Hand-over after visiting a specialist maker of display robots that sells through dealers.

They want an indoor guide robot for hotel lobbies, showrooms and shopping centres. It carries a 55 inch transparent OLED touch screen upright, in portrait, drives by itself, greets people and returns to its charging dock. The dock will be made to suit the robot. About 150 a year.

**Screen, already chosen:** the panel is 694 x 1,226 mm and 1.5 mm thick, with its driver boards on one long edge. Visitors should see through it with as little as possible around the picture.

**Where it goes**
- Openings 700 mm wide and 2.1 m high.
- It turns on the spot in a lift car 1.1 m wide.
- 1 m/s on the level, ramps of 10 degrees, sills of 20 mm.
- No more than 140 kg, for the dealers' tail lifts.
- Six hours between charges, never drawing more than 300 W.

**People around it**
- It stays upright when pushed sideways with 100 N at 1.4 m. The screen takes a firm touch of 30 N at 1.5 m.
- It must notice feet, glass doors and counter tops.
- A bystander can stop it by hand without the screen going dark.
- If power fails on a ramp, it stays where it is. One person must still be able to roll it away.

**Dealers** replace computers and control boxes on site, without taking down the screen.

It is a premium product: finish matters more than the last saving, but 150 a year won't repay big tools. The maker is a sheet-metal shop with light machining. It has no money for large injection moulds, and two fitters build each robot with one hoist.

The designer's answer:

## What the lobby asks of the machine

The ramp sizes the drive. At the 140 kg limit, 10 degrees pull with 140 × 9.81 × sin 10° = 238 N, or 9.8 N m at each of two 165 mm wheels. The same torque must be held without power.

A 100 N push at 1.4 m gives 140 N m about the floor. A 30 N touch far from the screen's support twists the glass and whatever holds it. I budget 113.5 kg, or 1,113 N.

## Which way the screen faces, and what carries it

| Choice | Taken | Alternative | Why it loses |
|---|---|---|---|
| Travel | along the screen's plane | across it | screen and support measure 780 mm, the opening 700 |
| Support | one column, 90 mm wide | a column on each side | 90 mm more length turns in 1,055 mm, leaving 22 mm a side in the lift |
| Drive | hub motors | geared motors behind the wheels | one 150 mm long would end 64 mm from the centre line; the battery reaches 100 |
| Wheel load | body weight and a spring | this spring alone | 203 N a wheel with its own 5 kg; holding 140 kg on the ramp needs friction of 0.59, against 0.40 |

The column stands on the edge with the driver boards and hides them. A short bar over the screen holds camera and microphones.

The base is 884 mm long over its bump strips and 581 wide over the side stop button. It turns within 974 mm. The battery lies lowest, then come the deck at 252 mm, a housing to 411 and the screen from 534 to 1,765. The column ends at 1,857.

## Keeping the drive wheels on the floor

Six fixed wheels would leave a drive wheel hanging over a dip. Each motor therefore sits in an arm that pivots 165 mm ahead of the wheel and runs on to the front caster. Weight on that caster presses the drive wheel down.

A coil spring adds 1.88 N/mm × 60 mm = 113 N at the arm's tail, or 113 × 225/165 = 154 N at the wheel. Together with the wheel's own weight, I expect about 300 N under each. The wheel rises 20 mm and drops 26. The rear casters are bolted straight to the chassis.

The arm's extension is 10 mm aluminium. With half the weight on a caster turned forward, and if the front screws alone held the extension down, 557 N × 173 mm over 547 mm³ at their holes gives 176 MPa, or 217 at 140 kg; 6061-T6 yields at about 275. Knocks from sills taken with a run-up come on top and have to be worked out.

A 60 mm wheel under the nose, 11 mm off the floor, meets sills first.

## Torque, brakes and bearings

| | Needed per wheel | Available |
|---|---|---|
| Standing on the ramp, 140 kg | 9.8 N m | brake 12 N m |
| Climbing steadily, 20 N of drag | 10.7 N m at 140 kg, 8.8 at 113.5 | motor 10.4 N m rated, 20 peak |
| Setting off at 0.25 m/s², 20 N of drag | 12.1 N m | motor 20 N m peak |

The wheels have no reducer. A 6004 and a 6002 bearing carry each hub on a fixed axle. The spring-applied brake sits between hub and arm, and its plate takes the torque into the arm. A T-handle at the rear lifts both brakes by Bowden cables, without power.

At 1 m/s up the ramp, 193 W of lifting on top of 163 W of normal draw would pass 300 W. The controller allows 0.5 m/s there. A full white picture raises the draw to 222 W, and 97 W of lifting would still pass 300 W, so the controller must also dim the screen on ramps. How far depends on the motors' own losses at such torque, which are still to be worked out.

## Holding glass without loading the panel

The front glass is 6 mm toughened and runs 29 mm past the panel into the column. Five clamps grip only this bare margin, through silicone pads. The glass stands on the deck in a rubber shoe, so the column need not carry the screen's 24 kg.

A 30 N touch at the picture's free edge acts 692 mm from the clamps' edge. If one 120 mm clamp took it all, 20.8 N m over 720 mm³ gives 29 MPa, which toughened glass stands, with a bending strength of 120. A knock can still shatter it and drop the screen: it must become laminated glass, whose thickness and clamping have to be worked out.

The column's core is a 30 x 60 x 2 tube. The side push puts 100 N × 1,140 mm = 114 N m on its foot, or 23 MPa.

## Seeing feet, glass and counters

Two 270 degree lidars on opposite corners scan through a 13 mm gap between base and housing, 226.5 mm above the floor. One depth camera looks ahead. Another looks up through the housing's lid, past the screen's free edge, for counter tops. Ultrasonic sensors, two in front and one behind, find glass.

Three stop buttons cut the drives through two channels, while the computers stay on. Two sit in the base, about 150 mm above the floor, too low for someone standing. The third is therefore in the column's back cover, 1,015 mm up and 49 mm from the outer edge, so that a hand also reaches it round the column from the front. Bump strips round both ends do the same, as a last resort.

## Pieces a sheet-metal shop can make 150 times

| Pieces | Material | Process, and what it asks |
|---|---|---|
| Chassis pan, webs | steel S235, 4 mm | laser, fold, weld; tabs in slots set the positions |
| Shell, deck rim, housing wall | steel DC01, 1.5 mm | one strip each, rolled to R100, one butt weld |
| Column shell, covers, end panels | steel DC01, 1.5 mm | laser and fold |
| Lids | aluminium 5052, 3 mm | laser, countersink |
| Swing arms; hub rims and covers | aluminium 6061 | milled; turned with bearing seats in one chucking |
| Axles, pivot pins | steel C45 | turned and ground |
| Sloped shoulder of the base | ABS, 3 mm | vacuum formed, because a large injection mould is ruled out |
| Light lenses, lamp housings | polycarbonate | small moulds |
| Bump strips | EPDM | pressed in a two-part mould |
| Clamps, screen trims | aluminium 6063 | sawn profile |

The motors' stators and magnet rings, brakes, casters, battery, computers, converters, sensors and the screen's layers are bought.

The welds of housing wall and deck rim lie in sight, in the middle of the back, as does the shell's between rear bump strip and end panel; all must be ground flush before painting. A painted sample has to show whether the finish is premium.

## Leads through moving arms

Motor leads leave through the axle's 12 mm bore and hang in a loop that follows the arm. Screen, touch, camera, microphone and stop button leads run down inside the column. Lined windows in the deck pass leads and cooling air.

## Building it, and opening it again

The fitters put arms, casters and motors into the chassis on a stand, then the electronics, the battery from below and the shell. Before deck, housing, column and screen go on, the base can be tried on its wheels from a bench supply, since its power board comes later. A bridge then stands in for the column's stop button, whose contacts lie in series with the others. The one hoist can take the 24 kg screen and, by four eye bolts in the deck, the whole robot. Before the deck is on, the base has no lifting points, so slings to take it off the stand must be laid out.

Driver, navigation computer, base controller and lidars come out through end openings of 290 x 89 mm. Power and media boards lie under the two lids. For a new battery, the robot must run up two ramps so that the pack can be lowered on a jack. That is slower than a drawer, but it keeps the battery low and central.

## Check against the brief

| Target | Verdict |
|---|---|
| 700 mm opening, 2.1 m high | met as drawn: 581 and 1,857 mm; the wider base must stay within the 700 |
| Turn in a 1.1 m lift | met as drawn: 974 mm; to be worked out again for the wider base |
| 140 kg | to be weighed: 113.5 kg budgeted, 127 possible as drawn; feet, wider base, larger casters, scanners, laminated glass and any larger battery come on top |
| 1 m/s | to be tested; 116 rpm at the wheel |
| 10 degree ramp | torque met at 113.5 kg, while at 140 kg a long climb slightly exceeds the motors' rating, so the robot must stay under 136 kg or get stronger motors; grip to be tested, since 140 kg needs friction of 0.40 to stand and 0.49 to set off, and more at the ramp's foot, where the nose wheel takes load off the drive wheels, so its height must be set anew with the larger casters |
| 20 mm sill | missed at a crawl, to be tested, forward only and with a run-up: a 75 mm caster needs a push of 1.9 times its load, so the two rear ones ask about as much as the motors' peak of 485 N, or friction of 0.81; 125 mm ones must replace them, asking 1.1 times and 0.46, under a higher shelf; the 165 mm drive wheels themselves need friction of 0.86 to climb at a crawl, so the run-up must stay, and the scanners must allow it between door posts when the way ahead is clear |
| Six hours | to be tested: 0.9 × 1,152 Wh / 163 W = 6.4 h with the panel at about half its 120 W; missed with a full white picture all day, where 222 W leave 4.7 h, and at 163 W once the pack has lost 6% of its capacity, so a larger one must be sized, with 1,480 Wh left when aged for a full white day, or the picture dimmed; the safety-rated scanners may draw at most 9 W more than the lidars |
| 300 W | to be tested on the ramp, where the screen must be dimmed: with a full white picture, 222 W and 97 W of lifting make 319 W, before the motors' losses |
| Returns to its dock | to be tested; two charging contacts in the rear end |
| 100 N at 1.4 m | to be tested: with the casters swivelled inward, 140 N m against 1,113 × 0.192 = 214 to tip as drawn; the larger rear casters swivel further in, so this has to be worked out again |
| 30 N touch | strength met by calculation for the 6 mm pane, 29 MPa against 120, to be worked out again for laminated glass; feel to be tested |
| Feet, glass, counters | to be tested on site |
| Stop with the screen alive | met by the circuit, with one button at hand height, 1,015 mm up; the column hides it from the front, so whether visitors there find it is to be tested |
| Hold on the ramp without power | brake torque met, 12 against 9.8 N m; grip to be tested |
| Roll away by one person | to be tested on the level, where about 30 N is expected to start it; missed on the 10 degree ramp, where 193 N, or 238 at 140 kg, must be held once the brakes are lifted, too much for one person to hold for long, so the release must sit at hand height on the column, let the brakes drag when half drawn and drop them when let go |
| Boxes out with the screen in place | met by size: driver, navigation computer and base controller are at most 210 mm wide and 36 high, the end openings 290 x 89, and the rest lies under the lids; reach with a key to be tested |
| Little around the picture | met: one 90 mm column, a bar 90 mm high over less than half the top, and 8 mm borders |
| Cost at 150 a year | not costed, which takes quotes for small moulds and bought parts before release; no large injection mould |

Three weak spots remain. A push of a fifth of the weight at 1.5 m, 334 N m, would tip the robot; resisting it takes feet more than 600 mm apart, and the base is 560 wide. It must be widened to carry such feet, let down whenever it stands, too lightly to crush toes or take load off the braked wheels, and lifted by hand if power fails; tipping on the move and the turn in a lift have to be worked out again. The bump strips can't stop it from full speed, so the controller slows it to 0.1 m/s within 0.3 m of anything it sees in its way. Safety-rated scanners must enforce that in place of the lidars; they are larger and dearer. Ramps and sills are taken nose first, and it reverses only into its dock.

None of these changes is in the model that follows. Next:

1. Size the wider base, rear casters, battery and laminated glass, and add up the weight again.
2. Lay out scanners and brake release.

Both hold up its release.

design.py (build123d, millimetres) builds the pieces and their assembly, and ends with product, the parts list, where each made piece names the folder of its shop programs. Its other words: bodies: what moves as one, the first standing still; joins: how the copies of a body hold; joints: a tree, each at 0 in the pose drawn; holds_by: the pair that keeps a setting, or hand, or load; stops: copies that meet at the end of a range; couples: gears, screws, belts and cables; rolls: how it runs on the floor; springs: their two ends; cables: drawn only; order: each copy with the way it comes from, and how far; show: about six seconds of the product at work; along: threaded on before the wire is fixed; yearly: how many are made in a year; spec: the ratings, loads, sizes and flows of such a product; drives: what moves each axis. Part 1 of 4:

FILE: design.py
"""Mobile robot with a 55 inch transparent OLED screen. It drives along x, and the screen faces -y."""

import math

from build123d import *


# Stock thicknesses, each with its inner bend radius
SKIN, SKIN_R = 1.5, 1.5
BRACKET, BRACKET_R = 2, 2
PLATE, PLATE_R = 4, 5
THICK = 8
SEAM, TAB_PLAY = 0.2, 0.4  # root gap of a butt weld; a tab in its slot
GAP = 0.3  # between covers that are screwed to one piece
ROOM = 1  # between rolled, folded or welded pieces that pass each other
LEAD_IN = 0.5  # chamfer on shaft ends and bores
CLEAR = {3: 3.4, 4: 4.5, 5: 5.5, 6: 6.6, 8: 9}  # ISO 273 clearance holes
WELD_NUT = {6: (11, 5, 8, 0.75), 8: (14, 6.5, 10.5, 0.9)}  # DIN 929: across flats, height, hole for the pilot collar, height of that collar
SIDES = (1, -1)  # left, right
CORNERS = [(1, 1), (-1, 1), (-1, -1), (1, -1)]

# Lower shell and shoulder
BASE_L, BASE_R = 844, 100
BASE_W = 560
SKIRT_Z, CREASE_Z, SHOULDER_Z = 43, 194, 220
SHOULDER_IN, SHOULDER_BLEND = 20, 8
SHOULDER_T = 2.8  # 3 mm sheet as formed
WELL_L, WELL_W, WELL_R = 610, 370, 35  # opening in the shoulder
CORNER_X, CORNER_Y = BASE_L / 2 - BASE_R, BASE_W / 2 - BASE_R
LIGHT_Z, LIGHT_H, LIGHT_FROM, LIGHT_ARC = 147, 22, 12, 74
LENS_T, LENS_LAP = 2, 5  # flange behind the shell
LAMP_DEPTH, LAMP_WALL, LAMP_FILLET, LAMP_LAP, LAMP_NOTCH = 7, 1.5, 0.5, 2, 3  # white housing behind each lens
BUMPER_Z, BUMPER_H, BUMPER_OUT, BUMPER_END = 42, 25, 20, 247
BUMPER_SIDE = 6
BUMPER_FACE, BUMPER_SKIN, BUMPER_LIP, BUMPER_CROWN = 2.5, 1.5, 4, (8, 2)  # the strip is a thin skin on two lips; its face falls away above and below
BUMPER_CORE_END = 362  # its foam core runs out in the corners
RIBBON_END, RIBBON_H, RIBBON_T, RIBBON_LEAD_Y, LEAD_HOLE = BUMPER_END + 5, 16, 3, 168, 6  # switch inside each bump strip, round both corners
STOP_X, STOP_Z, CUP_LIP, MUSHROOM_D = -237, 156, 1.5, 30
CUP_D = 52
SIDE_CUP = (CUP_D, 50, 44, 8)  # lip, thread, bore, depth: even when latched, the whole mushroom stands beyond the lip, to be twisted free
REAR_CUP = (67, 63, 56, 16)  # a palm has the whole stroke, fingers go into the bore, and the bump strip keeps the dock away
CUP_FLOOR, STOP_TRAVEL, MUSHROOM_TOP = 2.5, 4, 23
PANEL_HOLE, PANEL_KEY = 22.3, (3.2, 12.95)  # IEC 60947-5-1 control devices; width and reach of the notch for their lug
END_PANEL_W, END_PANEL_Z, END_PANEL_FLANGE = 318, 103, 11  # a service panel in each end, above the bump strip
END_PANEL_H, END_Z = CREASE_Z - ROOM - END_PANEL_Z, (CREASE_Z - ROOM + END_PANEL_Z) / 2
JAMB_Y, JAMB, END_SCREWS = 161, (32, 78), (304, 48)  # tapped strips behind the panel's ends
DOUBLER_T, SKIRT_RAIL, SKIRT_RAIL_Z = 3, (380, 25), 178  # jambs and the rail inside each long side
REAR_CUP_Y, SWITCH_Y, DEVICE_Z, SONAR_Y = 103, 36, 173, 122  # stop button and brake release; main switch, sonar and socket between them; two sonars in front
RELEASE_STROKE, RELEASE_STEM, RELEASE_L, RELEASE_BAR, SHEATH_APART = 20, 8, 40, 44, 2.6  # the brake release's T-handle
DOCK_Z, DOCK_PITCH, DOCK_SCREW_Y = 132, 20, 54  # charging contacts
BLOCK_L, BLOCK_H, BLOCK_T, BOSS_L, BOSS_H = 124, 48, 13.5, 92, 40
CONTACT_L, CONTACT_W, CONTACT_T, CONTACT_PROUD, CONTACT_SCREW_X = 80, 12, 12, 2, (-25, 8)
STUB_X, STUB_D, STUB_HOLE, STUB_PROUD, CONE_T = 25, 9, 9.5, 0.5, 1  # each contact's stub comes through the block to its lug and conical washer
DEPTH_Z, DEPTH_L, DEPTH_H, DEPTH_SCREW = 150, 90, 25, 22.5  # depth camera in the front end
PANE = 2  # acrylic windows
ANGLE_W, ANGLE_FOOT, ANGLE_H, ANGLE_HOLE, ANGLE_SLOT = 26, 29, 26, 22, 8  # brackets inside shell and housing
ANGLE_X, ANGLE_Y, WHEEL_ANGLE_X = 303, 85, 120  # with those beside the wheel and its rail, a long side gives 1 mm under 65 N, and the hub runs 7.5 behind it

# Chassis
PAN_L, PAN_W, PAN_R = 820, 536, 88
PAN_Z, RISER_X, SHELF_Z = 46, 190, 104
FLOOR_Z = PAN_Z + PLATE
WEB_Y, WEB_L, WEB_TOP = 132, 670, 162
TAB_L, FLOOR_TAB_X, SHELF_TAB_X = 30, 110, 290
POST_X, POST_L, POST_REACH, POST_SCREW_Y, POST_PITCH = 245, 80, 178, 162, 40
EAR_X, EAR_L = 125, 30
ARCH_L, ARCH_Z = 36, 114  # in each web, for the motor's leads
BAY_END = 100  # where the floor ends under the arm
STOP_WAY = (STOP_X - 17, STOP_X + 17, -PAN_W, -232)  # lets the shell drop with its stop button on it

# Wheels and suspension
WHEEL_D, CASTER_D, CASTER_WHEEL_X = 165, 75, 281
STEP_X, STEP_Z, STEP_D, STEP_LUG_R = 352, 41, 60, 13
STEP_W, STEP_GAP, SLEEVE_D = 22, 24, 14
AXLE_Z = WHEEL_D / 2
TRACK, CASTER_Y, TRAIL = 480, 212, 20  # wheels turn and casters swivel 6 or more inside the shell
CASTER_X = CASTER_WHEEL_X + TRAIL
CASTER_PLATE, CASTER_HOLES = (96, 68), (76, 48)
ARM_Y, ARM_W, ARM_H, PIVOT_X, ARM_NOSE, ARM_STEP, ARM_TAIL = 167, 36, 36, 165, 20, 36, 80
SWING, DROOP = 7, 9  # of the arm, in degrees: the wheel rises 20 for the crest of a 10 degree ramp, and drops 26 for its foot, where the step wheel carries the nose
PIN_D, BUSH_D, BUSH_L, BUSH_FLANGE, BUSH_FLANGE_T = 12, 16, 14, 22, 2
YOKE_GAP, YOKE_L, YOKE_TOP = ARM_W + 2 * BUSH_FLANGE_T + 0.6, 36, 13
CAP_L, CAP_W, CAP_T, CAP_SCREW_X = 48, 35, 12, 17
CARRIER_X, CARRIER_W, CARRIER_T, CARRIER_KNEE, CARRIER_ROOM, CARRIER_NOTCH_Z = 100, 46, 10, 212, 3, 92  # lengthens each arm to its front caster, through a window in the pan
CARRIER_SCREW_X, CARRIER_HOLES, CARRIER_DOWEL_X = 129, (38, 18), 177
# Each arm is a rocker between a drive wheel and a front caster, and its spring adds to the wheel's share: 300 N on each wheel, on the level and up or down a 10 degree ramp.
# The two sides are independent: a 20 mm sill or dip under one wheel leaves 205 N or more on each.
SPRING_X, SPRING_OD, SPRING_WIRE, SPRING_COILS, SPRING_FREE, SPRING_FITTED, SPRING_POCKET = -60, 31.5, 3, 19, 180, 120, 4
GUIDE_D, GUIDE_L, GUIDE_FLANGE, GUIDE_FLANGE_T = 20, 83.5, 34, 3
BUFFER_D, BUFFER_H = 20, 8
DROOP_PAD_L, DROOP_PAD_T = 30, 4
DROOP_PAD_X = BAY_END + DROOP_PAD_L / 2  # flush with the floor's edge
SPRING_Z = AXLE_Z  # level with the pivot, so that the seat hardly moves sideways
PERCH_Z, PERCH_L, PERCH_REACH = SPRING_Z + SPRING_FITTED + GUIDE_FLANGE_T + PLATE, 90, 190

# Hub motor, along its own z from the middle of the tyre outward
TYRE_W, RIM_D, RIM_BORE, RIM_FLOOR, RIM_BACK, RIM_NOSE = 52, 134, 116, 23, 28, 31
MAGNET_L, MAGNET_BORE, MAGNETS = 36, 104, 30
RIM_BOSS, RIM_BOSS_Z, COIL_ROOM = 44, MAGNET_L / 2, RIM_BORE - 6  # the 6002's boss stands inward, between the coils
STATOR_D, STATOR_L, SLOTS = 103, 34, 27
LATCH, LATCH_SINK, LATCH_STEP = (1.5, 4.1, 3), 1, 3 * 360 / SLOTS  # Hall latches in every third slot's mouth, 120 electrical degrees apart: they read the rotor's own magnets
INNER_BEARING, OUTER_BEARING = (20, 42, 12, 27), (15, 32, 9, 20.4)  # 6004-2RS and 6002-2RS: bore, outside, width, inner ring
COVER_T, COVER_BOSS, BOSS_FLATS, BOSS_FLATS_L, SPIGOT_L, COVER_PCD, COVER_SCREWS = 5, 52, 48, 7.5, 7, 125, 6
ENCODER, ENCODER_SEAT = (46, 56, 3.5), 0.8  # bore, outside, height; its one track only counts, so it may lie at any angle
RING_Z, RING_ROOT, RING_GROOVE = -22.5, 112.8, 2.8
AXLE_END, AXLE_STEP, AXLE_D, AXLE_FLATS, AXLE_BORE = -97, -42, 19, 16, 12
PHASE_D, SENSOR_D, PHASE_Y, SENSOR_Y = 5.3, 4.2, -3.1, 1.8  # sheathed leads of 3 x 1 and 7 x 0.14 mm2, one over the other in the axle's bore
COLLAR_D, COLLAR_TOP, LEAD_SLOT_Z, LEAD_SLOT_L, LEAD_SLOT_W = 25, -4, -16, 18, 10
KEY_W, KEY_L, KEY_Z, KEY_DEPTH, KEY_SEAT = 6, 14, 6, 3.5, 5.98  # DIN 6885 A, in a seat of P9
STATOR_END, CIRCLIP_Z, CIRCLIP_T, CIRCLIP_GROOVE = 15, 15.1, 1.2, (19, 1.3)  # DIN 471 20
HALL_D, HALL_BORE, HALL_Z, HALL_SCREW, HALL_PAD_R = 70, 28, -20, 18.5, 31
FIT, JOURNAL_FIT, SEAT_FIT, END_PLAY = 0.01, -0.01, -0.02, 0.2  # k5 for stator and 6004, N7 in rim and cover; the 6002 slides on its g6 journal, so nothing is pressed through its balls
BRAKE_D, BRAKE_L, BRAKE_PCD, BRAKE_THREAD, DISC_D, DISC_T, DISC_Z, BRAKE_ARM = 112, 19, 100, 8, 96, 4, -36, 90  # holding brake, between cover and swing arm
LEVER_R, LEVER_Z, LEVER_W, LEVER_T, LEVER_SWING, SHEATH_X = 70, 7.5, 10, 3, 16, 38  # its release lever, and the stop for a Bowden sheath on either side

# Battery, electronics and sensors in the base
BATTERY, BATTERY_ROOM = (300, 200, 135), 0.5
HATCH, BATTERY_PLATE, PLATE_SCREW_X, PLATE_SCREW_Y, PLATE_SINK = (344, 214), (368, 248), (-155, -75, 75, 155), 116, 9.2  # the battery goes in and out from below
FENCE_Y, FENCE_L, FENCE_H, FENCE_TABS = BATTERY[1] / 2 + BATTERY_ROOM, 120, 16, 70
STRAP_Y, STRAP_W, STRAP_FOOT, STRAP_SCREW_X = 60, 25, 170, 163
FOAM, FOAM_FITTED, FOAM_X, FOAM_L = 5, 3.5, 118, 60
PCB, STANDOFF = 1.6, 8
BOARD_L, BOARD_W, BOARD_EDGE = 150, 90, 5
TRAY_L, TRAY_W, TRAY_H, TRAY_FOOT, TRAY_HOLES = 170, 100, 14, 20, (194, 70)
CONTROL_XY = (-270, 0)  # on the rear shelf
DRIVER_XY, DRIVER, DRIVER_HOLES = (277, -66), (150, 97, 31), (80, 109)  # on the front shelf
NAV_XY, NAV, NAV_HOLES = (277, 65), (130, 100, 36), (80, 112)
POWER_XY, CONTACTOR_XY, CONTACTOR_EARS = (-105, -208), (40, -215), 56  # fuses, contactor and converters stand on the deck, under the front lid
CONVERTER_XY, CONVERTER, CONVERTER_EARS = [(160, -105), (160, -215)], (74, 74, 32), 90
EARTH_SCREW, LUG_T, LUG_L, LUG_BARREL = (50, -162), 0.8, 13, 4.4
LIDAR_X, LIDAR_Y, LIDAR_TURN, LIDAR_BODY, LIDAR_HEAD, LIDAR_H, LIDAR_HOLES = 336, -205, 45, 60, 56, 85, (36, 36)  # turned so that its blind quarter falls on the neck
LIDAR_SCAN, LIDAR_WINDOW = 74.5, 12  # height of the scan plane over its foot, and of the window
STOOL_LEG, STOOL_W, STOOL_T, STOOL_FOOT, STOOL_HOLE_X, STOOL_HOLES, SHIM = 35, 48, 2.5, 40, 58, (20, 32), 0.5  # shims are chosen in tenths, to level the scan plane to 0.1 degree
DEPTH_BACK, DEPTH_BRACKET_W, DEPTH_FOOT_SCREW = 392, 70, (370, 25)

# Deck and upper housing
DECK_L, DECK_X, RIM_Z, DECK_Z, HOUSING_Z = 820, -10, 233, 252, 411
LIDAR_Z = (SHOULDER_Z + RIM_Z) / 2 - LIDAR_SCAN  # scans in the middle of the waist gap
NECK_L, NECK_W, NECK_R = 650, 390, 60  # inside the lidars' fields
EYES = [(i * 290, -205) for i in SIDES] + [(i * 345, 150) for i in SIDES]  # under the lids: the robot, or its upper body alone, is hoisted by them
DECK_WINDOWS, DECK_WINDOW, DECK_WINDOW_R = [(-40, -110), (-40, 87)], (260, 70), 15  # for cables and cooling air
HOUSING_ANGLE_X, HOUSING_ANGLE_Y = 270, 150
LID_T, LID_SINK, LEDGE_W, LID_SPLIT, LID_SCREW_X, LID_SCREW_Y, COLUMN_ROOM = 3, 6.8, 18, -2, 250, 130, 1.5
PULL_Y, PULL, PULL_SLOT = 232, (84, 36, 18), (76, 20)  # a hand hold in each lid
SPACER_L, LID_BUFFER_D, LID_BUFFER_H = 140, 15, 10  # carry the lids' edges along the glass
UPWARD_AT, UPWARD_TILT = (340, 95, 376), 25  # a second depth camera looks up past the screen's free edge, from 6 degrees behind the plumb line to 56 ahead
UPWARD_LEG, UPWARD_FOOT, SKYLIGHT_X, SKYLIGHT = 20, 24, 357, (32, DEPTH_L)  # its stand on the deck, and its window in the rear lid
FAN, FAN_T, FAN_HOLES, FAN_X, FAN_Z = 80, 25, 71.5, 190, 340
VENT_PITCH, INLET_X = 8, 70
SPEAKER, SPEAKER_Y = (46, 90, 80), -130
MEDIA_X, MEDIA_Y, MEDIA_L, MEDIA_W, MEDIA_H, MEDIA_FOOT = 0, 160, 580, 160, 16, 22
MEDIA_BOARDS = {"timing": (-230, 80, 140), "display": (-80, 160, 120), "computer": (110, 146, 102), "amplifier": (240, 56, 70)}  # x, length, width

# Column and camera bar
HEIGHT, COLUMN_X, COLUMN_W, BAR_END, SCREEN_TOP = 1857, -392, 90, 7, 1765
COLUMN_FRONT, COLUMN_Z = -20, 396
CORE_W, CORE_D, CORE_WALL, CORE_R = 30, 60, 2, 4  # EN 10219 hollow section
COLUMN_IN = COLUMN_X + COLUMN_W
COLUMN_BACK = COLUMN_FRONT + CORE_D + 2 * SKIN
CORE_X, CORE_Y, CORE_TOP = COLUMN_X + SKIN + CORE_W / 2, COLUMN_FRONT + SKIN + CORE_D / 2, HEIGHT - 5
FOOT_X, FOOT_L, FOOT_W, FOOT_HOLES = -366, 66, 176, (42, 150)
GUSSET_W, GUSSET_H = 52, 110
COVER_SCREW_Z = [450 + 255 * k for k in range(6)]
RIVET_NUT_D, RIVET_NUT_L, DOWEL_HOLE, DOWEL_SLIP = 6, 10.5, 5.98, 6.1
BAR_SCREW_Z, BAR_POSTS, POST_D = 1812, [(-172, 1784), (-172, 1842), (-9, 1812)], 10
COLUMN_STOP, STOP_PLATE_D = (-343.5, 1015), 60  # a stop button at hand height, in x and z: between two glass clamps, and between source board and leads
WINDOW_X, WINDOW_Z, WINDOW_L, WINDOW_H = -93, 1813, 138, 37
CAMERA_LENS = 14  # looks through a hole in the black pane
MIC_X, MIC_Z, MIC_D, MIC_PITCH, MICS = -230, 1815, 10, 25, 4
MIC_STUDS, CAMERA_STUDS, STUD_H, STUD_FLOOR = (0, 32), (0, 56), 6, 0.8

# Screen
SCREEN_END, SCREEN_Z, BORDER, GASKET_OUT = 388, 534, 8, 7
GLASS_Y, GLASS_T, PANEL_T, RESIN, BACK_GLASS_T = -5, 6, 1.5, 0.2, 2
OLED_T = PANEL_T + 2 * RESIN  # the panel is drawn with the optical resin on both its faces
GLASS_X, GLASS_Z, OLED_X, OLED_H = -338, 255, -309, 1225.5  # the front glass runs on past the panel, and only this bare margin is clamped
TRIM_T, BOND, TRIM_PLAY, EDGE_ROOM = 1.4, 0.1, 0.7, 1.2  # the trims lie on the front glass; behind, adhesive fills what the stack's tolerance of 0.5 leaves
PAD, PAD_FITTED, SEAT_T = 3, 2.65, 5  # silicone of 40 Shore A, squeezed 12% when the clamps are down on the seat
STACK = GLASS_T + OLED_T + BACK_GLASS_T
GLASS_END, GLASS_TOP = SCREEN_END - TRIM_T - EDGE_ROOM, SCREEN_TOP - TRIM_T - EDGE_ROOM
OLED_Z = GLASS_TOP - OLED_H
SEAT_Y, CORE_SIDE = GLASS_Y - PAD_FITTED, CORE_X + CORE_W / 2
CLAMP_L, CLAMP_X, CLAMP_T, CLAMP_FOOT, CLAMP_NOSE, CLAMP_PITCH = 120, -347, 8, 14, 35, 70
CLAMP_PAD_W, CLAMP_PAD_RIM = 24, 6
CLAMP_Z = [610 + 270 * k for k in range(5)]
SOURCE_L, SOURCE_W, SOURCE_Z, TAIL_W = 480, 34, (880, 1420), 48  # the panel's driver boards and flex tails
TOUCH_Z = 480
SHOE_L, SHOE_X, SHOE_H, FOOT_ANGLE, SHOE_SCREWS, SHOE_PITCH, SHOE_SCREW_Y = 690, 25, 38, 40, 4, 210, 26
SHOE_HOLE, WASHER_T, SHOE_FITTED = 6.5, 1.6, 2.55  # the foot angles are set to the clamped glass, and squeeze its shoe 15%


# ---------------------------------------------------------------- patterns

def grid(size, about=(0, 0)):
    """The corners of a rectangle."""
    return [(about[0] + i * size[0] / 2, about[1] + j * size[1] / 2) for i, j in CORNERS]


def row(count, pitch, about=0):
    return [about + (k - (count - 1) / 2) * pitch for k in range(count)]


def circle(d, count, start=0):
    return [(d / 2 * math.cos(a := math.radians(start + 360 * k / count)), d / 2 * math.sin(a)) for k in range(count)]


def board_holes(length, width, about=(0, 0)):
    return grid((length - 2 * BOARD_EDGE, width - 2 * BOARD_EDGE), about)


def behind(places, x, y=0):
    """Where the point (x, y) of each place lies in plan."""
    return [tuple((place * Pos(x, y)).position)[:2] for place in places]


INNER_X, INNER_Y = BASE_L / 2 - SKIN, BASE_W / 2 - SKIN
FLIP, UNDER_SHELF = Rot(180, 0, 0), SHELF_Z - PLATE
SHELL_ANGLES = [Pos(i * ANGLE_X, j * INNER_Y, UNDER_SHELF) * Rot(0, 0, -90 * j) * FLIP for i, j in CORNERS] + [Pos(i * INNER_X, j * ANGLE_Y, UNDER_SHELF) * Rot(0, 0, 90 + 90 * i) * FLIP for i, j in CORNERS]
SHELL_ANGLES += [Pos(i * WHEEL_ANGLE_X, j * INNER_Y, PAN_Z - BRACKET) * Rot(0, 0, -90 * j) for i, j in CORNERS]
SHELL_SCREWS = behind(SHELL_ANGLES, ANGLE_HOLE)
HOUSING_ANGLES = [Pos(DECK_X + i * HOUSING_ANGLE_X, j * INNER_Y, DECK_Z) * Rot(0, 0, -90 * j) for i, j in CORNERS] + [Pos(DECK_X + i * (DECK_L / 2 - SKIN), HOUSING_ANGLE_Y, DECK_Z) * Rot(0, 0, 90 + 90 * i) for i in SIDES]
CASTERS = [(i * CASTER_X, j * CASTER_Y) for i, j in CORNERS]
LIDARS = [Rot(0, 0, turn) * Pos(LIDAR_X, LIDAR_Y) * Rot(0, 0, LIDAR_TURN) for turn in (0, 180)]
SPEAKERS = [Pos(DECK_X + i * (DECK_L / 2 - SKIN - 1), SPEAKER_Y, DECK_Z) * Rot(0, 0, 90 - 90 * i) for i in SIDES]
FRONT_CASTER_SCREWS, REAR_CASTER_SCREWS = ([p for s in SIDES for p in grid(CASTER_HOLES, (i * CASTER_X, s * CASTER_Y))] for i in SIDES)
CARRIER_SCREWS, CARRIER_DOWELS = grid(CARRIER_HOLES, (CARRIER_SCREW_X, 0)), [(CARRIER_SCREW_X, 0), (CARRIER_DOWEL_X, 0)]
STRAP_SCREWS = grid((2 * STRAP_SCREW_X, 2 * STRAP_Y))
PLATE_SCREWS = [(x, j * PLATE_SCREW_Y) for j in SIDES for x in PLATE_SCREW_X]
TRAYS = [Pos(*CONTROL_XY, SHELF_Z) * Rot(0, 0, -90), Pos(*POWER_XY, DECK_Z)]
TRAY_SCREWS = [[p for hole in grid(TRAY_HOLES) for p in behind([tray], *hole)] for tray in TRAYS]
STOOL_FEET = grid(STOOL_HOLES, (STOOL_HOLE_X, 0))
STOOL_SCREWS = [p for lidar in LIDARS for hole in STOOL_FEET for p in behind([lidar], *hole)]
UPWARD_FEET = [(UPWARD_LEG + UPWARD_FOOT - 9, j * DEPTH_FOOT_SCREW[1]) for j in SIDES]
STAND_SCREWS = [p for hole in UPWARD_FEET for p in behind([Pos(*UPWARD_AT)], *hole)]
DEPTH_SCREWS = [(DEPTH_FOOT_SCREW[0], j * DEPTH_FOOT_SCREW[1]) for j in SIDES]
SUPPLY_SCREWS = [(x, at[1]) for at in CONVERTER_XY for x in row(2, CONVERTER_EARS, at[0])] + [(CONTACTOR_XY[0], y) for y in row(2, CONTACTOR_EARS, CONTACTOR_XY[1])]
UNIT_SCREWS = grid(DRIVER_HOLES, DRIVER_XY) + grid(NAV_HOLES, NAV_XY)
SHOULDER_SCREWS = grid((2 * EAR_X, 2 * POST_SCREW_Y))
DECK_SCREWS = [(x, j * POST_SCREW_Y) for i, j in CORNERS for x in row(2, POST_PITCH, i * POST_X)]
FOOT_SCREWS = grid(FOOT_HOLES, (FOOT_X, CORE_Y))
FOOT_DOWELS = [(FOOT_X + 21, y) for y in row(2, 90, CORE_Y)]
SHOE_Y = GLASS_Y + GLASS_T / 2
SHOE_HALF = GLASS_T / 2 + SHOE_FITTED
SHOE_HOLES = [(x, SHOE_Y + j * (SHOE_HALF + SHOE_SCREW_Y)) for j in (-1, 1) for x in row(SHOE_SCREWS, SHOE_PITCH, SHOE_X)]
SPEAKER_EARS = [(-SPEAKER[0] - 9, y) for y in row(2, 50)]
SPEAKER_SCREWS = [p for ear in SPEAKER_EARS for p in behind(SPEAKERS, *ear)]
MEDIA_SCREWS = grid((MEDIA_L + MEDIA_FOOT + 6, MEDIA_W - 70), (MEDIA_X, MEDIA_Y - 10))
MEDIA_STANDOFFS = [p for x, length, width in MEDIA_BOARDS.values() for p in board_holes(length, width, (x, MEDIA_Y))]
LID_SCREWS = [p for j in (-1, 1) for p in [(x, j * (INNER_Y - LEDGE_W / 2)) for x in (DECK_X - LID_SCREW_X, DECK_X - LID_SCREW_X / 3, DECK_X + LID_SCREW_X / 3, DECK_X + LID_SCREW_X)]
              + [(x, j * LID_SCREW_Y) for x in row(2, DECK_L - 2 * SKIN - LEDGE_W, DECK_X)]]
FAN_SCREWS = [p for x in row(2, 2 * FAN_X, DECK_X) for p in grid((FAN_HOLES, FAN_HOLES), (x, FAN_Z))]
CORE_SCREW_Z = COVER_SCREW_Z + [BAR_SCREW_Z]
CLAMP_SCREWS = [z for at in CLAMP_Z for z in row(2, CLAMP_PITCH, at)]
BAR_STUDS = [(MIC_X, z) for z in row(2, MIC_STUDS[1], MIC_Z)] + [(WINDOW_X, z) for z in row(2, CAMERA_STUDS[1], WINDOW_Z)]


# ---------------------------------------------------------------- sketches that several pieces share

UP = (Align.CENTER, Align.CENTER, Align.MIN)
DOWN = (Align.CENTER, Align.CENTER, Align.MAX)


def folded(plane, points, t, r):
    """The section of a folded sheet, by the corners of its middle line."""
    with BuildSketch(plane) as section:
        with BuildLine():
            FilletPolyline(points, radius=r + t / 2)
        trace(line_width=t)
    return section.sketch


def hat(length, height, foot, t, r):
    """A hat section in XZ that stands on z = 0; length and height are outside sizes."""
    x = length / 2 - t / 2
    return folded(Plane.XZ, [(-length / 2 - foot, t / 2), (-x, t / 2), (-x, height - t / 2), (x, height - t / 2), (x, t / 2), (length / 2 + foot, t / 2)], t, r)


def hoop(length, width, r, weld=(0, 1)):
    """The plan of a rolled wall, with its butt weld in the middle of the side that weld points to."""
    with BuildSketch() as plan:
        RectangleRounded(length, width, r)
        RectangleRounded(length - 2 * SKIN, width - 2 * SKIN, r - SKIN, mode=Mode.SUBTRACT)
        with Locations((weld[0] * length / 2, weld[1] * width / 2)):
            Rectangle(SEAM, 4 * SKIN, rotation=90 * weld[0], mode=Mode.SUBTRACT)
    return plan.sketch


def outline(points, plane=Plane.XY):
    with BuildSketch(plane) as face:
        with BuildLine():
            Polyline(points, close=True)
        make_face()
    return face.sketch


def holes(d, points, plane=Plane.XY):
    with BuildSketch(plane) as pattern:
        with Locations(*points):
            Circle(d / 2)
    return pattern.sketch


def span(x0, x1, y0, y1, plane=Plane.XY, r=0):
    """A rectangle by its limits."""
    with BuildSketch(plane) as face:
        with Locations(((x0 + x1) / 2, (y0 + y1) / 2)):
            RectangleRounded(abs(x1 - x0), abs(y1 - y0), r) if r else Rectangle(abs(x1 - x0), abs(y1 - y0))
    return face.sketch


def turned(corners):
    """The half section of a turned piece, by its corners (diameter, z) or (diameter, z, chamfer)."""
    return outline([(d / 2, z) for d, z in chamfered(corners)], Plane.XZ)


def chamfered(corners):
    points = []
    for k, (d, z, *size) in enumerate(corners):
        if not size:
            points.append((d, z))
            continue
        for other in (corners[k - 1], corners[(k + 1) % len(corners)]):
            part = size[0] / math.hypot((other[0] - d) / 2, other[1] - z)
            points.append((d + (other[0] - d) * part, z + (other[1] - z) * part))
    return points


def blind(d, depth, drill, drill_depth, plane):
    """The half section of a tapped blind hole that runs against the normal of plane."""
    tip = drill_depth + drill / 2 / math.tan(math.radians(59))
    return outline([(0, 0), (d / 2, 0), (d / 2, -depth), (drill / 2, -depth), (drill / 2, -drill_depth), (0, -tip)], Plane(plane.origin, plane.x_dir, -plane.y_dir))


# ---------------------------------------------------------------- chassis

def carrier_plan(room=0):
    """The outline of the left caster carrier, about its arm's axle, or with room that of its window."""
    half, (length, width), y = CARRIER_W / 2, CASTER_PLATE, CASTER_Y - ARM_Y
    with BuildSketch() as plan:
        with BuildLine():
            Polyline((CARRIER_X, -half), (CARRIER_KNEE, -half), (CASTER_X, y - width / 2), (CASTER_X + length / 2, y - width / 2), (CASTER_X + length / 2, y + width / 2),
                     (CASTER_X - length / 2, y + width / 2), (CARRIER_KNEE, half), (CARRIER_X, half), close=True)
        make_face()
        fillet(plan.vertices(), 8)
        if room:
            offset(amount=room)
    return plan.sketch


def make_chassis_pan():
    """A well for the battery between two shelves. The rear casters are bolted under theirs, the front ones rock in windows. z = 0 is the floor that it runs on."""
    low, high, riser = PAN_Z + PLATE / 2, SHELF_Z - PLATE / 2, RISER_X + PLATE / 2
    tyre, arm, boot, notch = WHEEL_D / 2 + 10, ARM_Y - YOKE_GAP / 2 - PLATE, ARCH_L / 2, BATTERY_PLATE[1] / 2
    with BuildPart() as pan:
        extrude(folded(Plane.XZ, [(-PAN_L / 2, high), (-riser, high), (-riser, low), (riser, low), (riser, high), (PAN_L / 2, high)], PLATE, PLATE_R), PAN_W / 2, both=True)
        with BuildSketch():
            RectangleRounded(PAN_L, PAN_W, PAN_R)
        extrude(amount=SHELF_Z, mode=Mode.INTERSECT)
        with BuildSketch() as bays:  # for the drive wheels, their arms, axle boots and leads; the hatch for the battery
            with BuildLine():
                Polyline((-tyre, PAN_W), (-tyre, arm), (-boot, arm), (-boot, notch), (boot, notch), (boot, arm), (BAY_END, arm), (BAY_END, PAN_W), close=True)
            make_face()
            fillet(bays.vertices().filter_by_position(Axis.Y, 0, PAN_W / 2), 5)
            mirror(about=Plane.XZ)
            RectangleRounded(*HATCH, 6)
        extrude(amount=SHELF_Z, mode=Mode.SUBTRACT)
        extrude(span(*STOP_WAY, r=8), SHELF_Z, mode=Mode.SUBTRACT)
        with BuildSketch(Plane.XY.offset(CARRIER_NOTCH_Z)):
            add(Pos(0, ARM_Y) * carrier_plan(CARRIER_ROOM))
            mirror(about=Plane.XZ)
        extrude(amount=SHELF_Z, mode=Mode.SUBTRACT)
        with BuildSketch():  # slots for the tabs of webs and lugs
            with Locations(*grid((2 * FLOOR_TAB_X, 2 * WEB_Y + PLATE)), *grid((2 * SHELF_TAB_X, 2 * WEB_Y + PLATE)), *[(STEP_X, y) for y in row(2, STEP_GAP + PLATE)]):
                Rectangle(TAB_L + TAB_PLAY, PLATE + TAB_PLAY)
        extrude(amount=SHELF_Z, mode=Mode.SUBTRACT)
        for d, points in ((CLEAR[6], REAR_CASTER_SCREWS), (4, SHELL_SCREWS + PLATE_SCREWS + TRAY_SCREWS[0] + UNIT_SCREWS + DEPTH_SCREWS), (3, STOOL_SCREWS)):
            extrude(holes(d, points), SHELF_Z, mode=Mode.SUBTRACT)
    return pan.part


def web(side):
    """Stiffens the pan. Its folded tabs are the deck's posts, the shoulder's ears and the spring's perch."""
    face = Plane.XZ.offset(-WEB_Y)
    tabs = [(i * POST_X, POST_L, DECK_Z - PLATE, POST_REACH) for i in SIDES] + [(i * EAR_X, EAR_L, SHOULDER_Z - SHOULDER_T, POST_REACH) for i in SIDES] + [(SPRING_X, PERCH_L, PERCH_Z, PERCH_REACH)]
    end, well = WEB_L / 2, RISER_X - GAP
    with BuildPart() as plate:
        with BuildSketch(face):
            with BuildLine():
                Polyline((0, FLOOR_Z), (well - 8, FLOOR_Z), (well, FLOOR_Z + 8), (well, SHELF_Z), (end, SHELF_Z), (end, WEB_TOP - 30), (end - 30, WEB_TOP), (0, WEB_TOP), close=True)
            make_face()
            with Locations((FLOOR_TAB_X, FLOOR_Z), (SHELF_TAB_X, SHELF_Z)):
                Rectangle(TAB_L, 2 * PLATE - 1)
            mirror(about=Plane.YZ)
            RectangleRounded(ARCH_L, 2 * ARCH_Z, 15, mode=Mode.SUBTRACT)  # the motor's leads pass here at every height of the wheel
        extrude(amount=-PLATE)
        for x, length, top, reach in tabs:
            y, z = WEB_Y + PLATE / 2, top - PLATE / 2
            extrude(folded(Plane.YZ.offset(x), [(y, WEB_TOP - 1), (y, z), (reach, z)], PLATE, PLATE_R), length / 2, both=True)
        for d, points in ((WELD_NUT[6][2], DECK_SCREWS), (CLEAR[6], [(SPRING_X, ARM_Y)]), (4, SHOULDER_SCREWS)):
            extrude(holes(d, [p for p in points if p[1] > 0]), DECK_Z, mode=Mode.SUBTRACT)
        if side < 0:
            mirror(about=Plane.XZ, mode=Mode.REPLACE)
    return plate.part


def make_left_web():
    return web(1)


def make_right_web():
    return web(-1)


def make_pivot_yoke():
    """Holds the swing arm's pin; both eyes are reamed in line after folding. Its cheeks reach over the pan's bend to the riser."""
    y, rise, reach, heel = YOKE_GAP / 2 + PLATE / 2, AXLE_Z - FLOOR_Z, RISER_X - PIVOT_X, PLATE + PLATE_R + 2
    back, top = -YOKE_L / 2, rise + YOKE_TOP
    with BuildPart() as yoke:
        extrude(folded(Plane.YZ.offset(back), [(-y, top), (-y, PLATE / 2), (y, PLATE / 2), (y, top)], PLATE, PLATE_R), reach - back, dir=(1, 0, 0))
        chamfer(yoke.edges().filter_by(Axis.Y).group_by(Axis.Z)[-1], 6)
        extrude(span(-back, reach, 0, heel, Plane.XZ), YOKE_GAP, both=True, mode=Mode.SUBTRACT)
        extrude(holes(PIN_D, [(0, rise)], Plane.XZ), YOKE_GAP, both=True, mode=Mode.SUBTRACT)
    return yoke.part


def make_step_lug():
    """One of the two cheeks of the step wheel, about its axle."""
    top = UNDER_SHELF - STEP_Z
    with BuildPart() as lug:
        with BuildSketch():
            Circle(STEP_LUG_R)
            with BuildLine():
                Polyline((STEP_LUG_R, 0), (STEP_LUG_R, 10), (25, top), (-25, top), (-STEP_LUG_R, 10), (-STEP_LUG_R, 0), close=True)
            make_face()
            with Locations((0, top)):
                Rectangle(TAB_L, 2 * PLATE - 1)
            Circle(8.4 / 2, mode=Mode.SUBTRACT)
        extrude(amount=PLATE)
    return lug.part


STEP_WHEEL = [(SLEEVE_D, 0, LEAD_IN), (STEP_D, 0, 2), (STEP_D, STEP_W, 2), (SLEEVE_D, STEP_W, LEAD_IN)]
STEP_SLEEVE = [(8.2, 0), (SLEEVE_D - 0.15, 0, LEAD_IN), (SLEEVE_D - 0.15, STEP_GAP, LEAD_IN), (8.2, STEP_GAP)]


def make_step_wheel():
    with BuildPart() as wheel:
        revolve(turned(STEP_WHEEL))
    return wheel.part


def make_step_sleeve():
    """The bolt clamps it between the lugs, and the wheel runs on it with 0.15 of play."""
    with BuildPart() as sleeve:
        revolve(turned(STEP_SLEEVE))
    return sleeve.part


# ---------------------------------------------------------------- suspension

CAP_SEAT = AXLE_FLATS / 2 - LEAD_IN  # the cap stands 0.5 off the arm, so it grips the axle's flats
AXLE_SLOT, SPRING_SEAT, CAP_THREAD, CAP_DRILL = AXLE_D + 0.2, SPRING_OD + 1.5, 16, 20
CARRIER_SEAT, CARRIER_THREAD, CARRIER_DRILL, DOWEL_DEPTH, DOWEL_DRILL = UNDER_SHELF - AXLE_Z, 17, 20, 6, 5.8
BRAKE_ARM_THREAD, BRAKE_ARM_DRILL = 10, 13


def make_swing_arm():
    """About the wheel's axis, with the pivot toward +x. The wheel drops out below when the cap is off. Left and right are the same."""
    half, nose = ARM_H / 2, PIVOT_X + ARM_NOSE
    with BuildPart() as arm:
        with BuildSketch(Plane.XZ):
            with BuildLine():
                Polyline((-ARM_TAIL, -half), (nose, -half), (nose, half), (-ARM_STEP, half), (-ARM_STEP, SPRING_POCKET), (-ARM_TAIL, SPRING_POCKET), close=True)
            make_face()
            with Locations((PIVOT_X, 0)):
                Circle(BUSH_D / 2, mode=Mode.SUBTRACT)
        extrude(amount=ARM_W / 2, both=True)
        chamfer([e for e in arm.edges().filter_by(GeomType.CIRCLE) if abs(e.radius - BUSH_D / 2) < 0.01], LEAD_IN)
        with Locations((0, 0, -CAP_SEAT)):
            Box(CAP_L + 1, ARM_W, ARM_H, align=DOWN, mode=Mode.SUBTRACT)
        with Locations((0, 0, AXLE_FLATS / 2)):
            Box(AXLE_SLOT, ARM_W, ARM_H, align=DOWN, mode=Mode.SUBTRACT)
        extrude(span(CARRIER_X - ROOM, nose, -ARM_W, ARM_W, Plane.XY.offset(CARRIER_SEAT)), half, mode=Mode.SUBTRACT)
        with Locations((SPRING_X, 0, 0)):
            Cylinder(SPRING_SEAT / 2, SPRING_POCKET, align=UP, mode=Mode.SUBTRACT)
        for x in row(2, 2 * CAP_SCREW_X):
            revolve(blind(6, CAP_THREAD, 5, CAP_DRILL, Plane((x, 0, -CAP_SEAT), z_dir=(0, 0, -1))), Axis((x, 0, 0), (0, 0, 1)), mode=Mode.SUBTRACT)
        for sizes, points in (((6, CARRIER_THREAD, 5, CARRIER_DRILL), CARRIER_SCREWS), ((DOWEL_HOLE, DOWEL_DEPTH, DOWEL_DRILL, DOWEL_DEPTH + 1), CARRIER_DOWELS)):
            for x, y in points:
                revolve(blind(*sizes, Plane((x, y, CARRIER_SEAT))), Axis((x, y, 0), (0, 0, 1)), mode=Mode.SUBTRACT)
        for s in SIDES:  # for the brake plate, on either side
            face = Plane((BRAKE_ARM, s * ARM_W / 2, 0), x_dir=(1, 0, 0), z_dir=(0, s, 0))
            revolve(blind(5, BRAKE_ARM_THREAD, 4.2, BRAKE_ARM_DRILL, face), Axis((BRAKE_ARM, 0, 0), (0, 1, 0)), mode=Mode.SUBTRACT)
    return arm.part


def make_axle_cap():
    with BuildPart() as cap:
        with BuildSketch():
            Rectangle(CAP_L, CAP_W)
            with GridLocations(2 * CAP_SCREW_X, 0, 2, 1):
                Circle(CLEAR[6] / 2, mode=Mode.SUBTRACT)
        extrude(amount=CAP_T)
    return cap.part


def make_caster_carrier():
    """Doweled and screwed on the arm's nose; z = 0 is its middle. Turned over, it serves the right side."""
    with BuildPart() as carrier:
        extrude(carrier_plan(), CARRIER_T / 2, both=True)
        with Locations(*CARRIER_SCREWS, *grid(CASTER_HOLES, (CASTER_X, CASTER_Y - ARM_Y))):
            Hole(CLEAR[6] / 2)
        with Locations(*CARRIER_DOWELS):
            Hole(DOWEL_SLIP / 2)
    return carrier.part


def make_droop_pad():
    with BuildPart() as pad:
        extrude(span(-DROOP_PAD_L / 2, DROOP_PAD_L / 2, -ARM_W / 2, ARM_W / 2, r=2), DROOP_PAD_T)
    return pad.part


PIVOT_BUSH = [(PIN_D + 0.03, -BUSH_L, 0.3), (BUSH_D + 0.04, -BUSH_L, LEAD_IN), (BUSH_D + 0.04, 0), (BUSH_FLANGE, 0), (BUSH_FLANGE, BUSH_FLANGE_T), (PIN_D + 0.03, BUSH_FLANGE_T, 0.3)]
PIN_GRIP, CLIP_GROOVE, CLIP_T = YOKE_GAP + 2 * PLATE + 0.8, 9, 1.1  # DIN 6799 9
PIVOT_PIN = [(0, -PIN_GRIP - 4.5), (PIN_D - 0.04, -PIN_GRIP - 4.5, 1), (PIN_D - 0.04, -PIN_GRIP - CLIP_T - 0.05), (CLIP_GROOVE, -PIN_GRIP - CLIP_T - 0.05), (CLIP_GROOVE, -PIN_GRIP),
             (PIN_D - 0.04, -PIN_GRIP), (PIN_D - 0.04, 0), (18, 0), (18, 3, LEAD_IN), (0, 3)]
SPRING_GUIDE = [(0, -GUIDE_L - GUIDE_FLANGE_T), (GUIDE_D, -GUIDE_L - GUIDE_FLANGE_T, LEAD_IN), (GUIDE_D, -GUIDE_FLANGE_T), (GUIDE_FLANGE, -GUIDE_FLANGE_T), (GUIDE_FLANGE, 0, LEAD_IN), (0, 0)]
GUIDE_THREAD, GUIDE_DRILL = 14, 18


def make_pivot_bush():
    """0.04 tight in the arm, 0.07 of play on the pin."""
    with BuildPart() as bush:
        revolve(turned(PIVOT_BUSH))
    return bush.part


def make_pivot_pin():
    with BuildPart() as pin:
        revolve(turned(PIVOT_PIN))
    return pin.part


def make_spring_guide():
    """Centres the spring and carries the bump buffer."""
    with BuildPart() as guide:
        revolve(turned(SPRING_GUIDE))
        revolve(blind(6, GUIDE_THREAD, 5, GUIDE_DRILL, Plane.XY), mode=Mode.SUBTRACT)
    return guide.part


def make_wheel_spring():
    """The room that the coil fills as fitted"""
    with BuildPart() as spring:
        Cylinder(SPRING_OD / 2, SPRING_FITTED, align=UP)
        Hole(SPRING_OD / 2 - SPRING_WIRE)
    return spring.part


# ---------------------------------------------------------------- hub motor

RIM_EDGE = -TYRE_W / 2
AXLE_TIP, COVER_LIP = RIM_BOSS_Z + OUTER_BEARING[2], RIM_EDGE - INNER_BEARING[2]
HUB_AXLE = [(0, AXLE_END), (AXLE_D, AXLE_END, LEAD_IN), (AXLE_D, AXLE_STEP), (INNER_BEARING[0] + FIT, AXLE_STEP + 1), (INNER_BEARING[0] + FIT, RIM_EDGE), (COLLAR_D, RIM_EDGE), (COLLAR_D, COLLAR_TOP),
            (INNER_BEARING[0] + FIT, COLLAR_TOP), (INNER_BEARING[0] + FIT, RIM_BOSS_Z, LEAD_IN), (OUTER_BEARING[0] + JOURNAL_FIT, RIM_BOSS_Z), (OUTER_BEARING[0] + JOURNAL_FIT, AXLE_TIP, LEAD_IN), (0, AXLE_TIP)]
HUB_RIM = [(0, AXLE_TIP + 1), (27, AXLE_TIP + 1), (27, AXLE_TIP + END_PLAY), (OUTER_BEARING[1] + SEAT_FIT, AXLE_TIP + END_PLAY), (OUTER_BEARING[1] + SEAT_FIT, RIM_BOSS_Z, LEAD_IN), (RIM_BORE, RIM_BOSS_Z),
           (RIM_BORE, RIM_EDGE, 1), (RIM_D, RIM_EDGE, LEAD_IN), (RIM_D, RIM_BACK, 1), (62, RIM_BACK), (44, RIM_NOSE), (0, RIM_NOSE)]
HUB_COVER = [(36, COVER_LIP - 2), (COVER_BOSS, COVER_LIP - 2, LEAD_IN), (COVER_BOSS, RIM_EDGE - COVER_T), (RIM_D, RIM_EDGE - COVER_T, LEAD_IN), (RIM_D, RIM_EDGE), (RIM_BORE - 0.05, RIM_EDGE),
             (RIM_BORE - 0.05, RING_Z - RING_GROOVE / 2), (RING_ROOT, RING_Z - RING_GROOVE / 2), (RING_ROOT, RING_Z + RING_GROOVE / 2), (RIM_BORE - 0.05, RING_Z + RING_GROOVE / 2),
             (RIM_BORE - 0.05, RIM_EDGE + SPIGOT_L, LEAD_IN), (MAGNET_BORE, RIM_EDGE + SPIGOT_L), (MAGNET_BORE, RIM_EDGE), (ENCODER[1] + 0.05, RIM_EDGE), (ENCODER[1] + 0.05, RIM_EDGE - ENCODER_SEAT),
             (INNER_BEARING[1] + SEAT_FIT, RIM_EDGE - ENCODER_SEAT, LEAD_IN), (INNER_BEARING[1] + SEAT_FIT, COVER_LIP), (36, COVER_LIP)]
FLATS_Z, FLATS_L = ARM_Y - TRACK / 2, ARM_W + 0.2
BORE_DEPTH, RIM_THREAD, RIM_DRILL = COLLAR_TOP - AXLE_END - 1, 9, 12


def make_hub_axle():
    """Stands still. The leads leave through its bore, and the arm grips its flats."""
    with BuildPart() as axle:
        revolve(turned(HUB_AXLE))
        revolve(outline([(0, AXLE_END), (AXLE_BORE / 2, AXLE_END), (AXLE_BORE / 2, AXLE_END + BORE_DEPTH), (0, AXLE_END + BORE_DEPTH + AXLE_BORE / 2 / math.tan(math.radians(70)))], Plane.XZ), mode=Mode.SUBTRACT)
        revolve(span(CIRCLIP_GROOVE[0] / 2, COLLAR_D / 2, CIRCLIP_Z, CIRCLIP_Z + CIRCLIP_GROOVE[1], Plane.XZ), mode=Mode.SUBTRACT)
        with Locations(*[(0, y, FLATS_Z) for y in row(2, AXLE_FLATS + 4)]):
            Box(AXLE_D, 4, FLATS_L, mode=Mode.SUBTRACT)
        for z, length, width, floor in ((LEAD_SLOT_Z, LEAD_SLOT_L, LEAD_SLOT_W, 0), (KEY_Z, KEY_L, KEY_SEAT, INNER_BEARING[0] / 2 - KEY_DEPTH)):
            with BuildSketch(Plane.XZ.offset(-floor)):
                with Locations((0, z)):
                    SlotOverall(length, width, rotation=90)
            extrude(amount=-COLLAR_D, mode=Mode.SUBTRACT)
    return axle.part


def make_hub_rim():
    """The rotor's housing: magnets inside, tyre outside, and the seat of the 6002."""
    with BuildPart() as rim:
        revolve(turned(HUB_RIM))
        revolve(span(RIM_BOSS / 2, COIL_ROOM / 2, RIM_BOSS_Z, RIM_FLOOR, Plane.XZ), mode=Mode.SUBTRACT)  # room for the coils
        for x, y in circle(COVER_PCD, COVER_SCREWS):
            revolve(blind(4, RIM_THREAD, 3.3, RIM_DRILL, Plane((x, y, RIM_EDGE), z_dir=(0, 0, -1))), Axis((x, y, 0), (0, 0, 1)), mode=Mode.SUBTRACT)
    return rim.part


def make_hub_cover():
    """Its spigot has 0.05 of play in the rim and carries the O-ring. The 6004 sits in its boss, whose flats turn the brake's disc; a recess centres the encoder ring."""
    with BuildPart() as cover:
        revolve(turned(HUB_COVER))
        with PolarLocations(COVER_PCD / 2, COVER_SCREWS):
            Hole(CLEAR[4] / 2)
        with Locations(*[(0, y, HUB_COVER[0][1]) for y in row(2, BOSS_FLATS + 4)]):
            Box(COVER_BOSS, 4, BOSS_FLATS_L, align=UP, mode=Mode.SUBTRACT)
    return cover.part


BRAKE_Z, BRAKE_SCREWS = FLATS_Z + ARM_W / 2 + PLATE, circle(BRAKE_PCD, 4, 45)


def make_brake_plate():
    """Centres the brake on the axle and leads its torque into the swing arm, on which it lies with z = 0."""
    with BuildPart() as plate:
        with BuildSketch() as blank:
            Circle(BRAKE_D / 2)
            with Locations((BRAKE_ARM / 2, 0)):
                SlotCenterToCenter(BRAKE_ARM, 18)
            fillet(blank.vertices().filter_by_position(Axis.X, 0, BRAKE_D / 2), 10)
            Circle((AXLE_D + 0.2) / 2, mode=Mode.SUBTRACT)
            with Locations((BRAKE_ARM, 0)):
                Circle(CLEAR[5] / 2, mode=Mode.SUBTRACT)
        extrude(amount=PLATE)
        with Locations(*[Pos(x, y) * FLIP for x, y in BRAKE_SCREWS]):  # ISO 10642 M4
            CounterSinkHole(CLEAR[4] / 2, PLATE_SINK / 2, counter_sink_angle=90)
    return plate.part


LATCH_ANGLES, LATCH_R = row(3, LATCH_STEP, -90), STATOR_D / 2 - 0.1 - LATCH[0] / 2

LATCHES = [Rot(0, 0, angle) * Pos(LATCH_R, 0, LATCH_SINK - STATOR_L / 2) for angle in LATCH_ANGLES]


def make_hall_board():
    """Carries the encoder's chip, and joins the Hall latches to the sensor lead."""
    with BuildPart() as board:
        with BuildSketch():
            Circle(HALL_D / 2)
            Circle(HALL_BORE / 2, mode=Mode.SUBTRACT)
            with GridLocations(2 * HALL_SCREW, 0, 2, 1):
                Circle(3.2 / 2, mode=Mode.SUBTRACT)
        extrude(amount=PCB)
    return board.part


# ---------------------------------------------------------------- what carries battery, boards and sensors

STRAP_H = BATTERY[2] + FOAM_FITTED + BRACKET
STANDOFF_HOLE = 4.2


def make_battery_fence():
    """Stands beside the battery. Its tabs are plug welded from below and ground flush."""
    with BuildPart() as fence:
        with BuildSketch() as side:
            Rectangle(FENCE_L, FENCE_H, align=(Align.CENTER, Align.MIN))
            chamfer(side.vertices().group_by(Axis.Y)[-1], 5)
            with GridLocations(FENCE_TABS, 0, 2, 1):
                Rectangle(TAB_L, 2 * PLATE - 1)
        extrude(amount=PLATE)
    return fence.part


def make_battery_plate():
    """Carries the battery and closes the hatch; its underside is z = 0."""
    with BuildPart() as plate:
        with BuildSketch():
            RectangleRounded(*BATTERY_PLATE, 8)
            with GridLocations(FENCE_TABS, 2 * FENCE_Y + PLATE, 2, 2):
                Rectangle(TAB_L + TAB_PLAY, PLATE + TAB_PLAY, mode=Mode.SUBTRACT)
            with Locations(*STRAP_SCREWS):
                Circle(4 / 2, mode=Mode.SUBTRACT)
        extrude(amount=PLATE)
        with Locations(*[Pos(x, y) * FLIP for x, y in PLATE_SCREWS]):  # ISO 10642 M4
            CounterSinkHole(CLEAR[4] / 2, PLATE_SINK / 2, counter_sink_angle=90)
    return plate.part


def make_battery_strap():
    length = BATTERY[0] + 2 * (BRACKET + BATTERY_ROOM)
    with BuildPart() as strap:
        extrude(hat(length, STRAP_H, STRAP_FOOT - length / 2, BRACKET, BRACKET_R), STRAP_W / 2, both=True)
        with GridLocations(2 * STRAP_SCREW_X, 0, 2, 1):
            Hole(CLEAR[4] / 2)
    return strap.part


def make_strap_pad():
    """Lies next to a leg of the strap, where that can't bow."""
    with BuildPart() as pad:
        extrude(span(-FOAM_L / 2, FOAM_L / 2, -STRAP_W / 2, STRAP_W / 2, r=2), FOAM)
    return pad.part


def make_board_tray():
    with BuildPart() as tray:
        extrude(hat(TRAY_L, TRAY_H, TRAY_FOOT, SKIN, SKIN_R), TRAY_W / 2, both=True)
        for d, points in ((CLEAR[4], grid(TRAY_HOLES)), (STANDOFF_HOLE, board_holes(BOARD_L, BOARD_W))):
            extrude(holes(d, points), TRAY_H, mode=Mode.SUBTRACT)
    return tray.part


POWER_PLUGS = {"battery": (-56, -30), "switch": (-22, 8), "drives": (0, -30), "display": (28, -30), "logic": (52, -30), "dock": (4, 38), "socket": (26, 28), "relay": (-38, -38), "precharge": (-20, -38)}
PEG_D, PEG_PITCH, PEG_Y = 3, 12.34, 3  # of the Mega-Fit header for the drives
CONTROL_PLUGS = {**dict(zip(("rear stop", "rear left light", "rear lidar", "media", "navigation", "serial", "front lidar", "front left light", "front bumper"), [(x, 34) for x in row(9, 14)])),
                 **dict(zip(("side stop", "contactor", "rear right light", "rear bumper", "sonar", "battery", "driver", "front right light", "supply"), [(x, -34) for x in row(9, 14)])), "relay": (-66, 0),
                 "left sonar": (21, 23), "right sonar": (35, 23)}


def base_board(*pegs):
    with BuildPart() as board:
        with BuildSketch():
            RectangleRounded(BOARD_L, BOARD_W, 3)
            with Locations(*board_holes(BOARD_L, BOARD_W)):
                Circle(3.2 / 2, mode=Mode.SUBTRACT)
            for peg in pegs:
                with Locations(peg):
                    Circle(PEG_D / 2, mode=Mode.SUBTRACT)
        extrude(amount=PCB)
    return board.part


def make_power_board():
    x, y = POWER_PLUGS["drives"]
    return base_board(*[(at, y + PEG_Y) for at in row(2, PEG_PITCH, x)])


def make_base_controller():
    return base_board()


def make_lidar_stool():
    """About the lidar's axis. Its one foot lies behind the end panel, where a key reaches the screws."""
    height, leg, t = LIDAR_Z - SHELF_Z - SHIM, STOOL_LEG - STOOL_T / 2, STOOL_T
    with BuildPart() as stool:
        extrude(folded(Plane.XZ, [(-STOOL_W / 2, height - t / 2), (leg, height - t / 2), (leg, t / 2), (STOOL_LEG + STOOL_FOOT, t / 2)], t, t), STOOL_W / 2, both=True)
        extrude(holes(CLEAR[3], STOOL_FEET + grid(LIDAR_HOLES)), height, mode=Mode.SUBTRACT)
    return stool.part


def make_depth_bracket():
    """About the foot of the face that the depth camera lies on."""
    reach, rise = DEPTH_BACK - DEPTH_FOOT_SCREW[0], DEPTH_Z - SHELF_Z
    with BuildPart() as bracket:
        extrude(folded(Plane.XZ, [(-reach - 10, BRACKET / 2), (-BRACKET / 2, BRACKET / 2), (-BRACKET / 2, rise + DEPTH_H / 2)], BRACKET, BRACKET_R), DEPTH_BRACKET_W / 2, both=True)
        extrude(holes(CLEAR[4], [(-reach, y) for _, y in DEPTH_SCREWS]), BRACKET, mode=Mode.SUBTRACT)
        extrude(holes(CLEAR[3], [(y, rise) for y in row(2, 2 * DEPTH_SCREW)], Plane.YZ), -BRACKET, mode=Mode.SUBTRACT)
    return bracket.part


def make_camera_stand():
    """Holds the upward depth camera under the rear lid; about the middle of that camera's back."""
    seat, foot = Plane(Rot(0, UPWARD_TILT, 0)), DECK_Z - UPWARD_AT[2]
    slope, drop = math.tan(math.radians(UPWARD_TILT)), BRACKET / 2 / math.cos(math.radians(UPWARD_TILT))
    top = [(x, -x * slope - drop) for x in (-DEPTH_H / 2, UPWARD_LEG)]
    with BuildPart() as stand:
        extrude(folded(Plane.XZ, top + [(x, foot + BRACKET / 2) for x in (UPWARD_LEG, UPWARD_LEG + UPWARD_FOOT)], BRACKET, BRACKET_R), DEPTH_BRACKET_W / 2, both=True)
        extrude(holes(CLEAR[4], UPWARD_FEET, Plane.XY.offset(foot)), BRACKET, mode=Mode.SUBTRACT)
        extrude(holes(CLEAR[3], [(0, y) for y in row(2, 2 * DEPTH_SCREW)], seat), 2 * BRACKET, both=True, mode=Mode.SUBTRACT)
    return stand.part


# ---------------------------------------------------------------- lower shell

def make_lower_shell():
    """One strip, rolled at four corners and butt welded under the rear panel. It comes off downward with all that it carries. z = 0 is the floor."""
    with BuildPart() as shell:
        extrude(Pos(0, 0, SKIRT_Z) * hoop(BASE_L, BASE_W, BASE_R, weld=(-1, 0)), CREASE_Z - ROOM - SKIRT_Z)
        for place in LIGHTS:
            start = Plane(place * Rot(0, 0, -LIGHT_ARC / 2) * Rot(90, 0, 0))
            revolve(span(BASE_R - 5, BASE_R + 5, -LIGHT_H / 2, LIGHT_H / 2, start), Axis(place.position, (0, 0, 1)), LIGHT_ARC, mode=Mode.SUBTRACT)
        extrude(holes(SIDE_CUP[1] + GAP, [(STOP_X, STOP_Z)], Plane.XZ.offset(BASE_W / 2)), -SKIN, mode=Mode.SUBTRACT)
        extrude(span(-END_PANEL_W / 2 - ROOM, END_PANEL_W / 2 + ROOM, END_PANEL_Z - ROOM, CREASE_Z, Plane.YZ), BASE_L, both=True, mode=Mode.SUBTRACT)
        for i in SIDES:  # for the bump strips' leads
            extrude(holes(LEAD_HOLE, [(i * RIBBON_LEAD_Y, BUMPER_Z + BUMPER_H / 2)], Plane.YZ.offset(i * BASE_L / 2)), -i * SKIN, mode=Mode.SUBTRACT)
    return shell.part
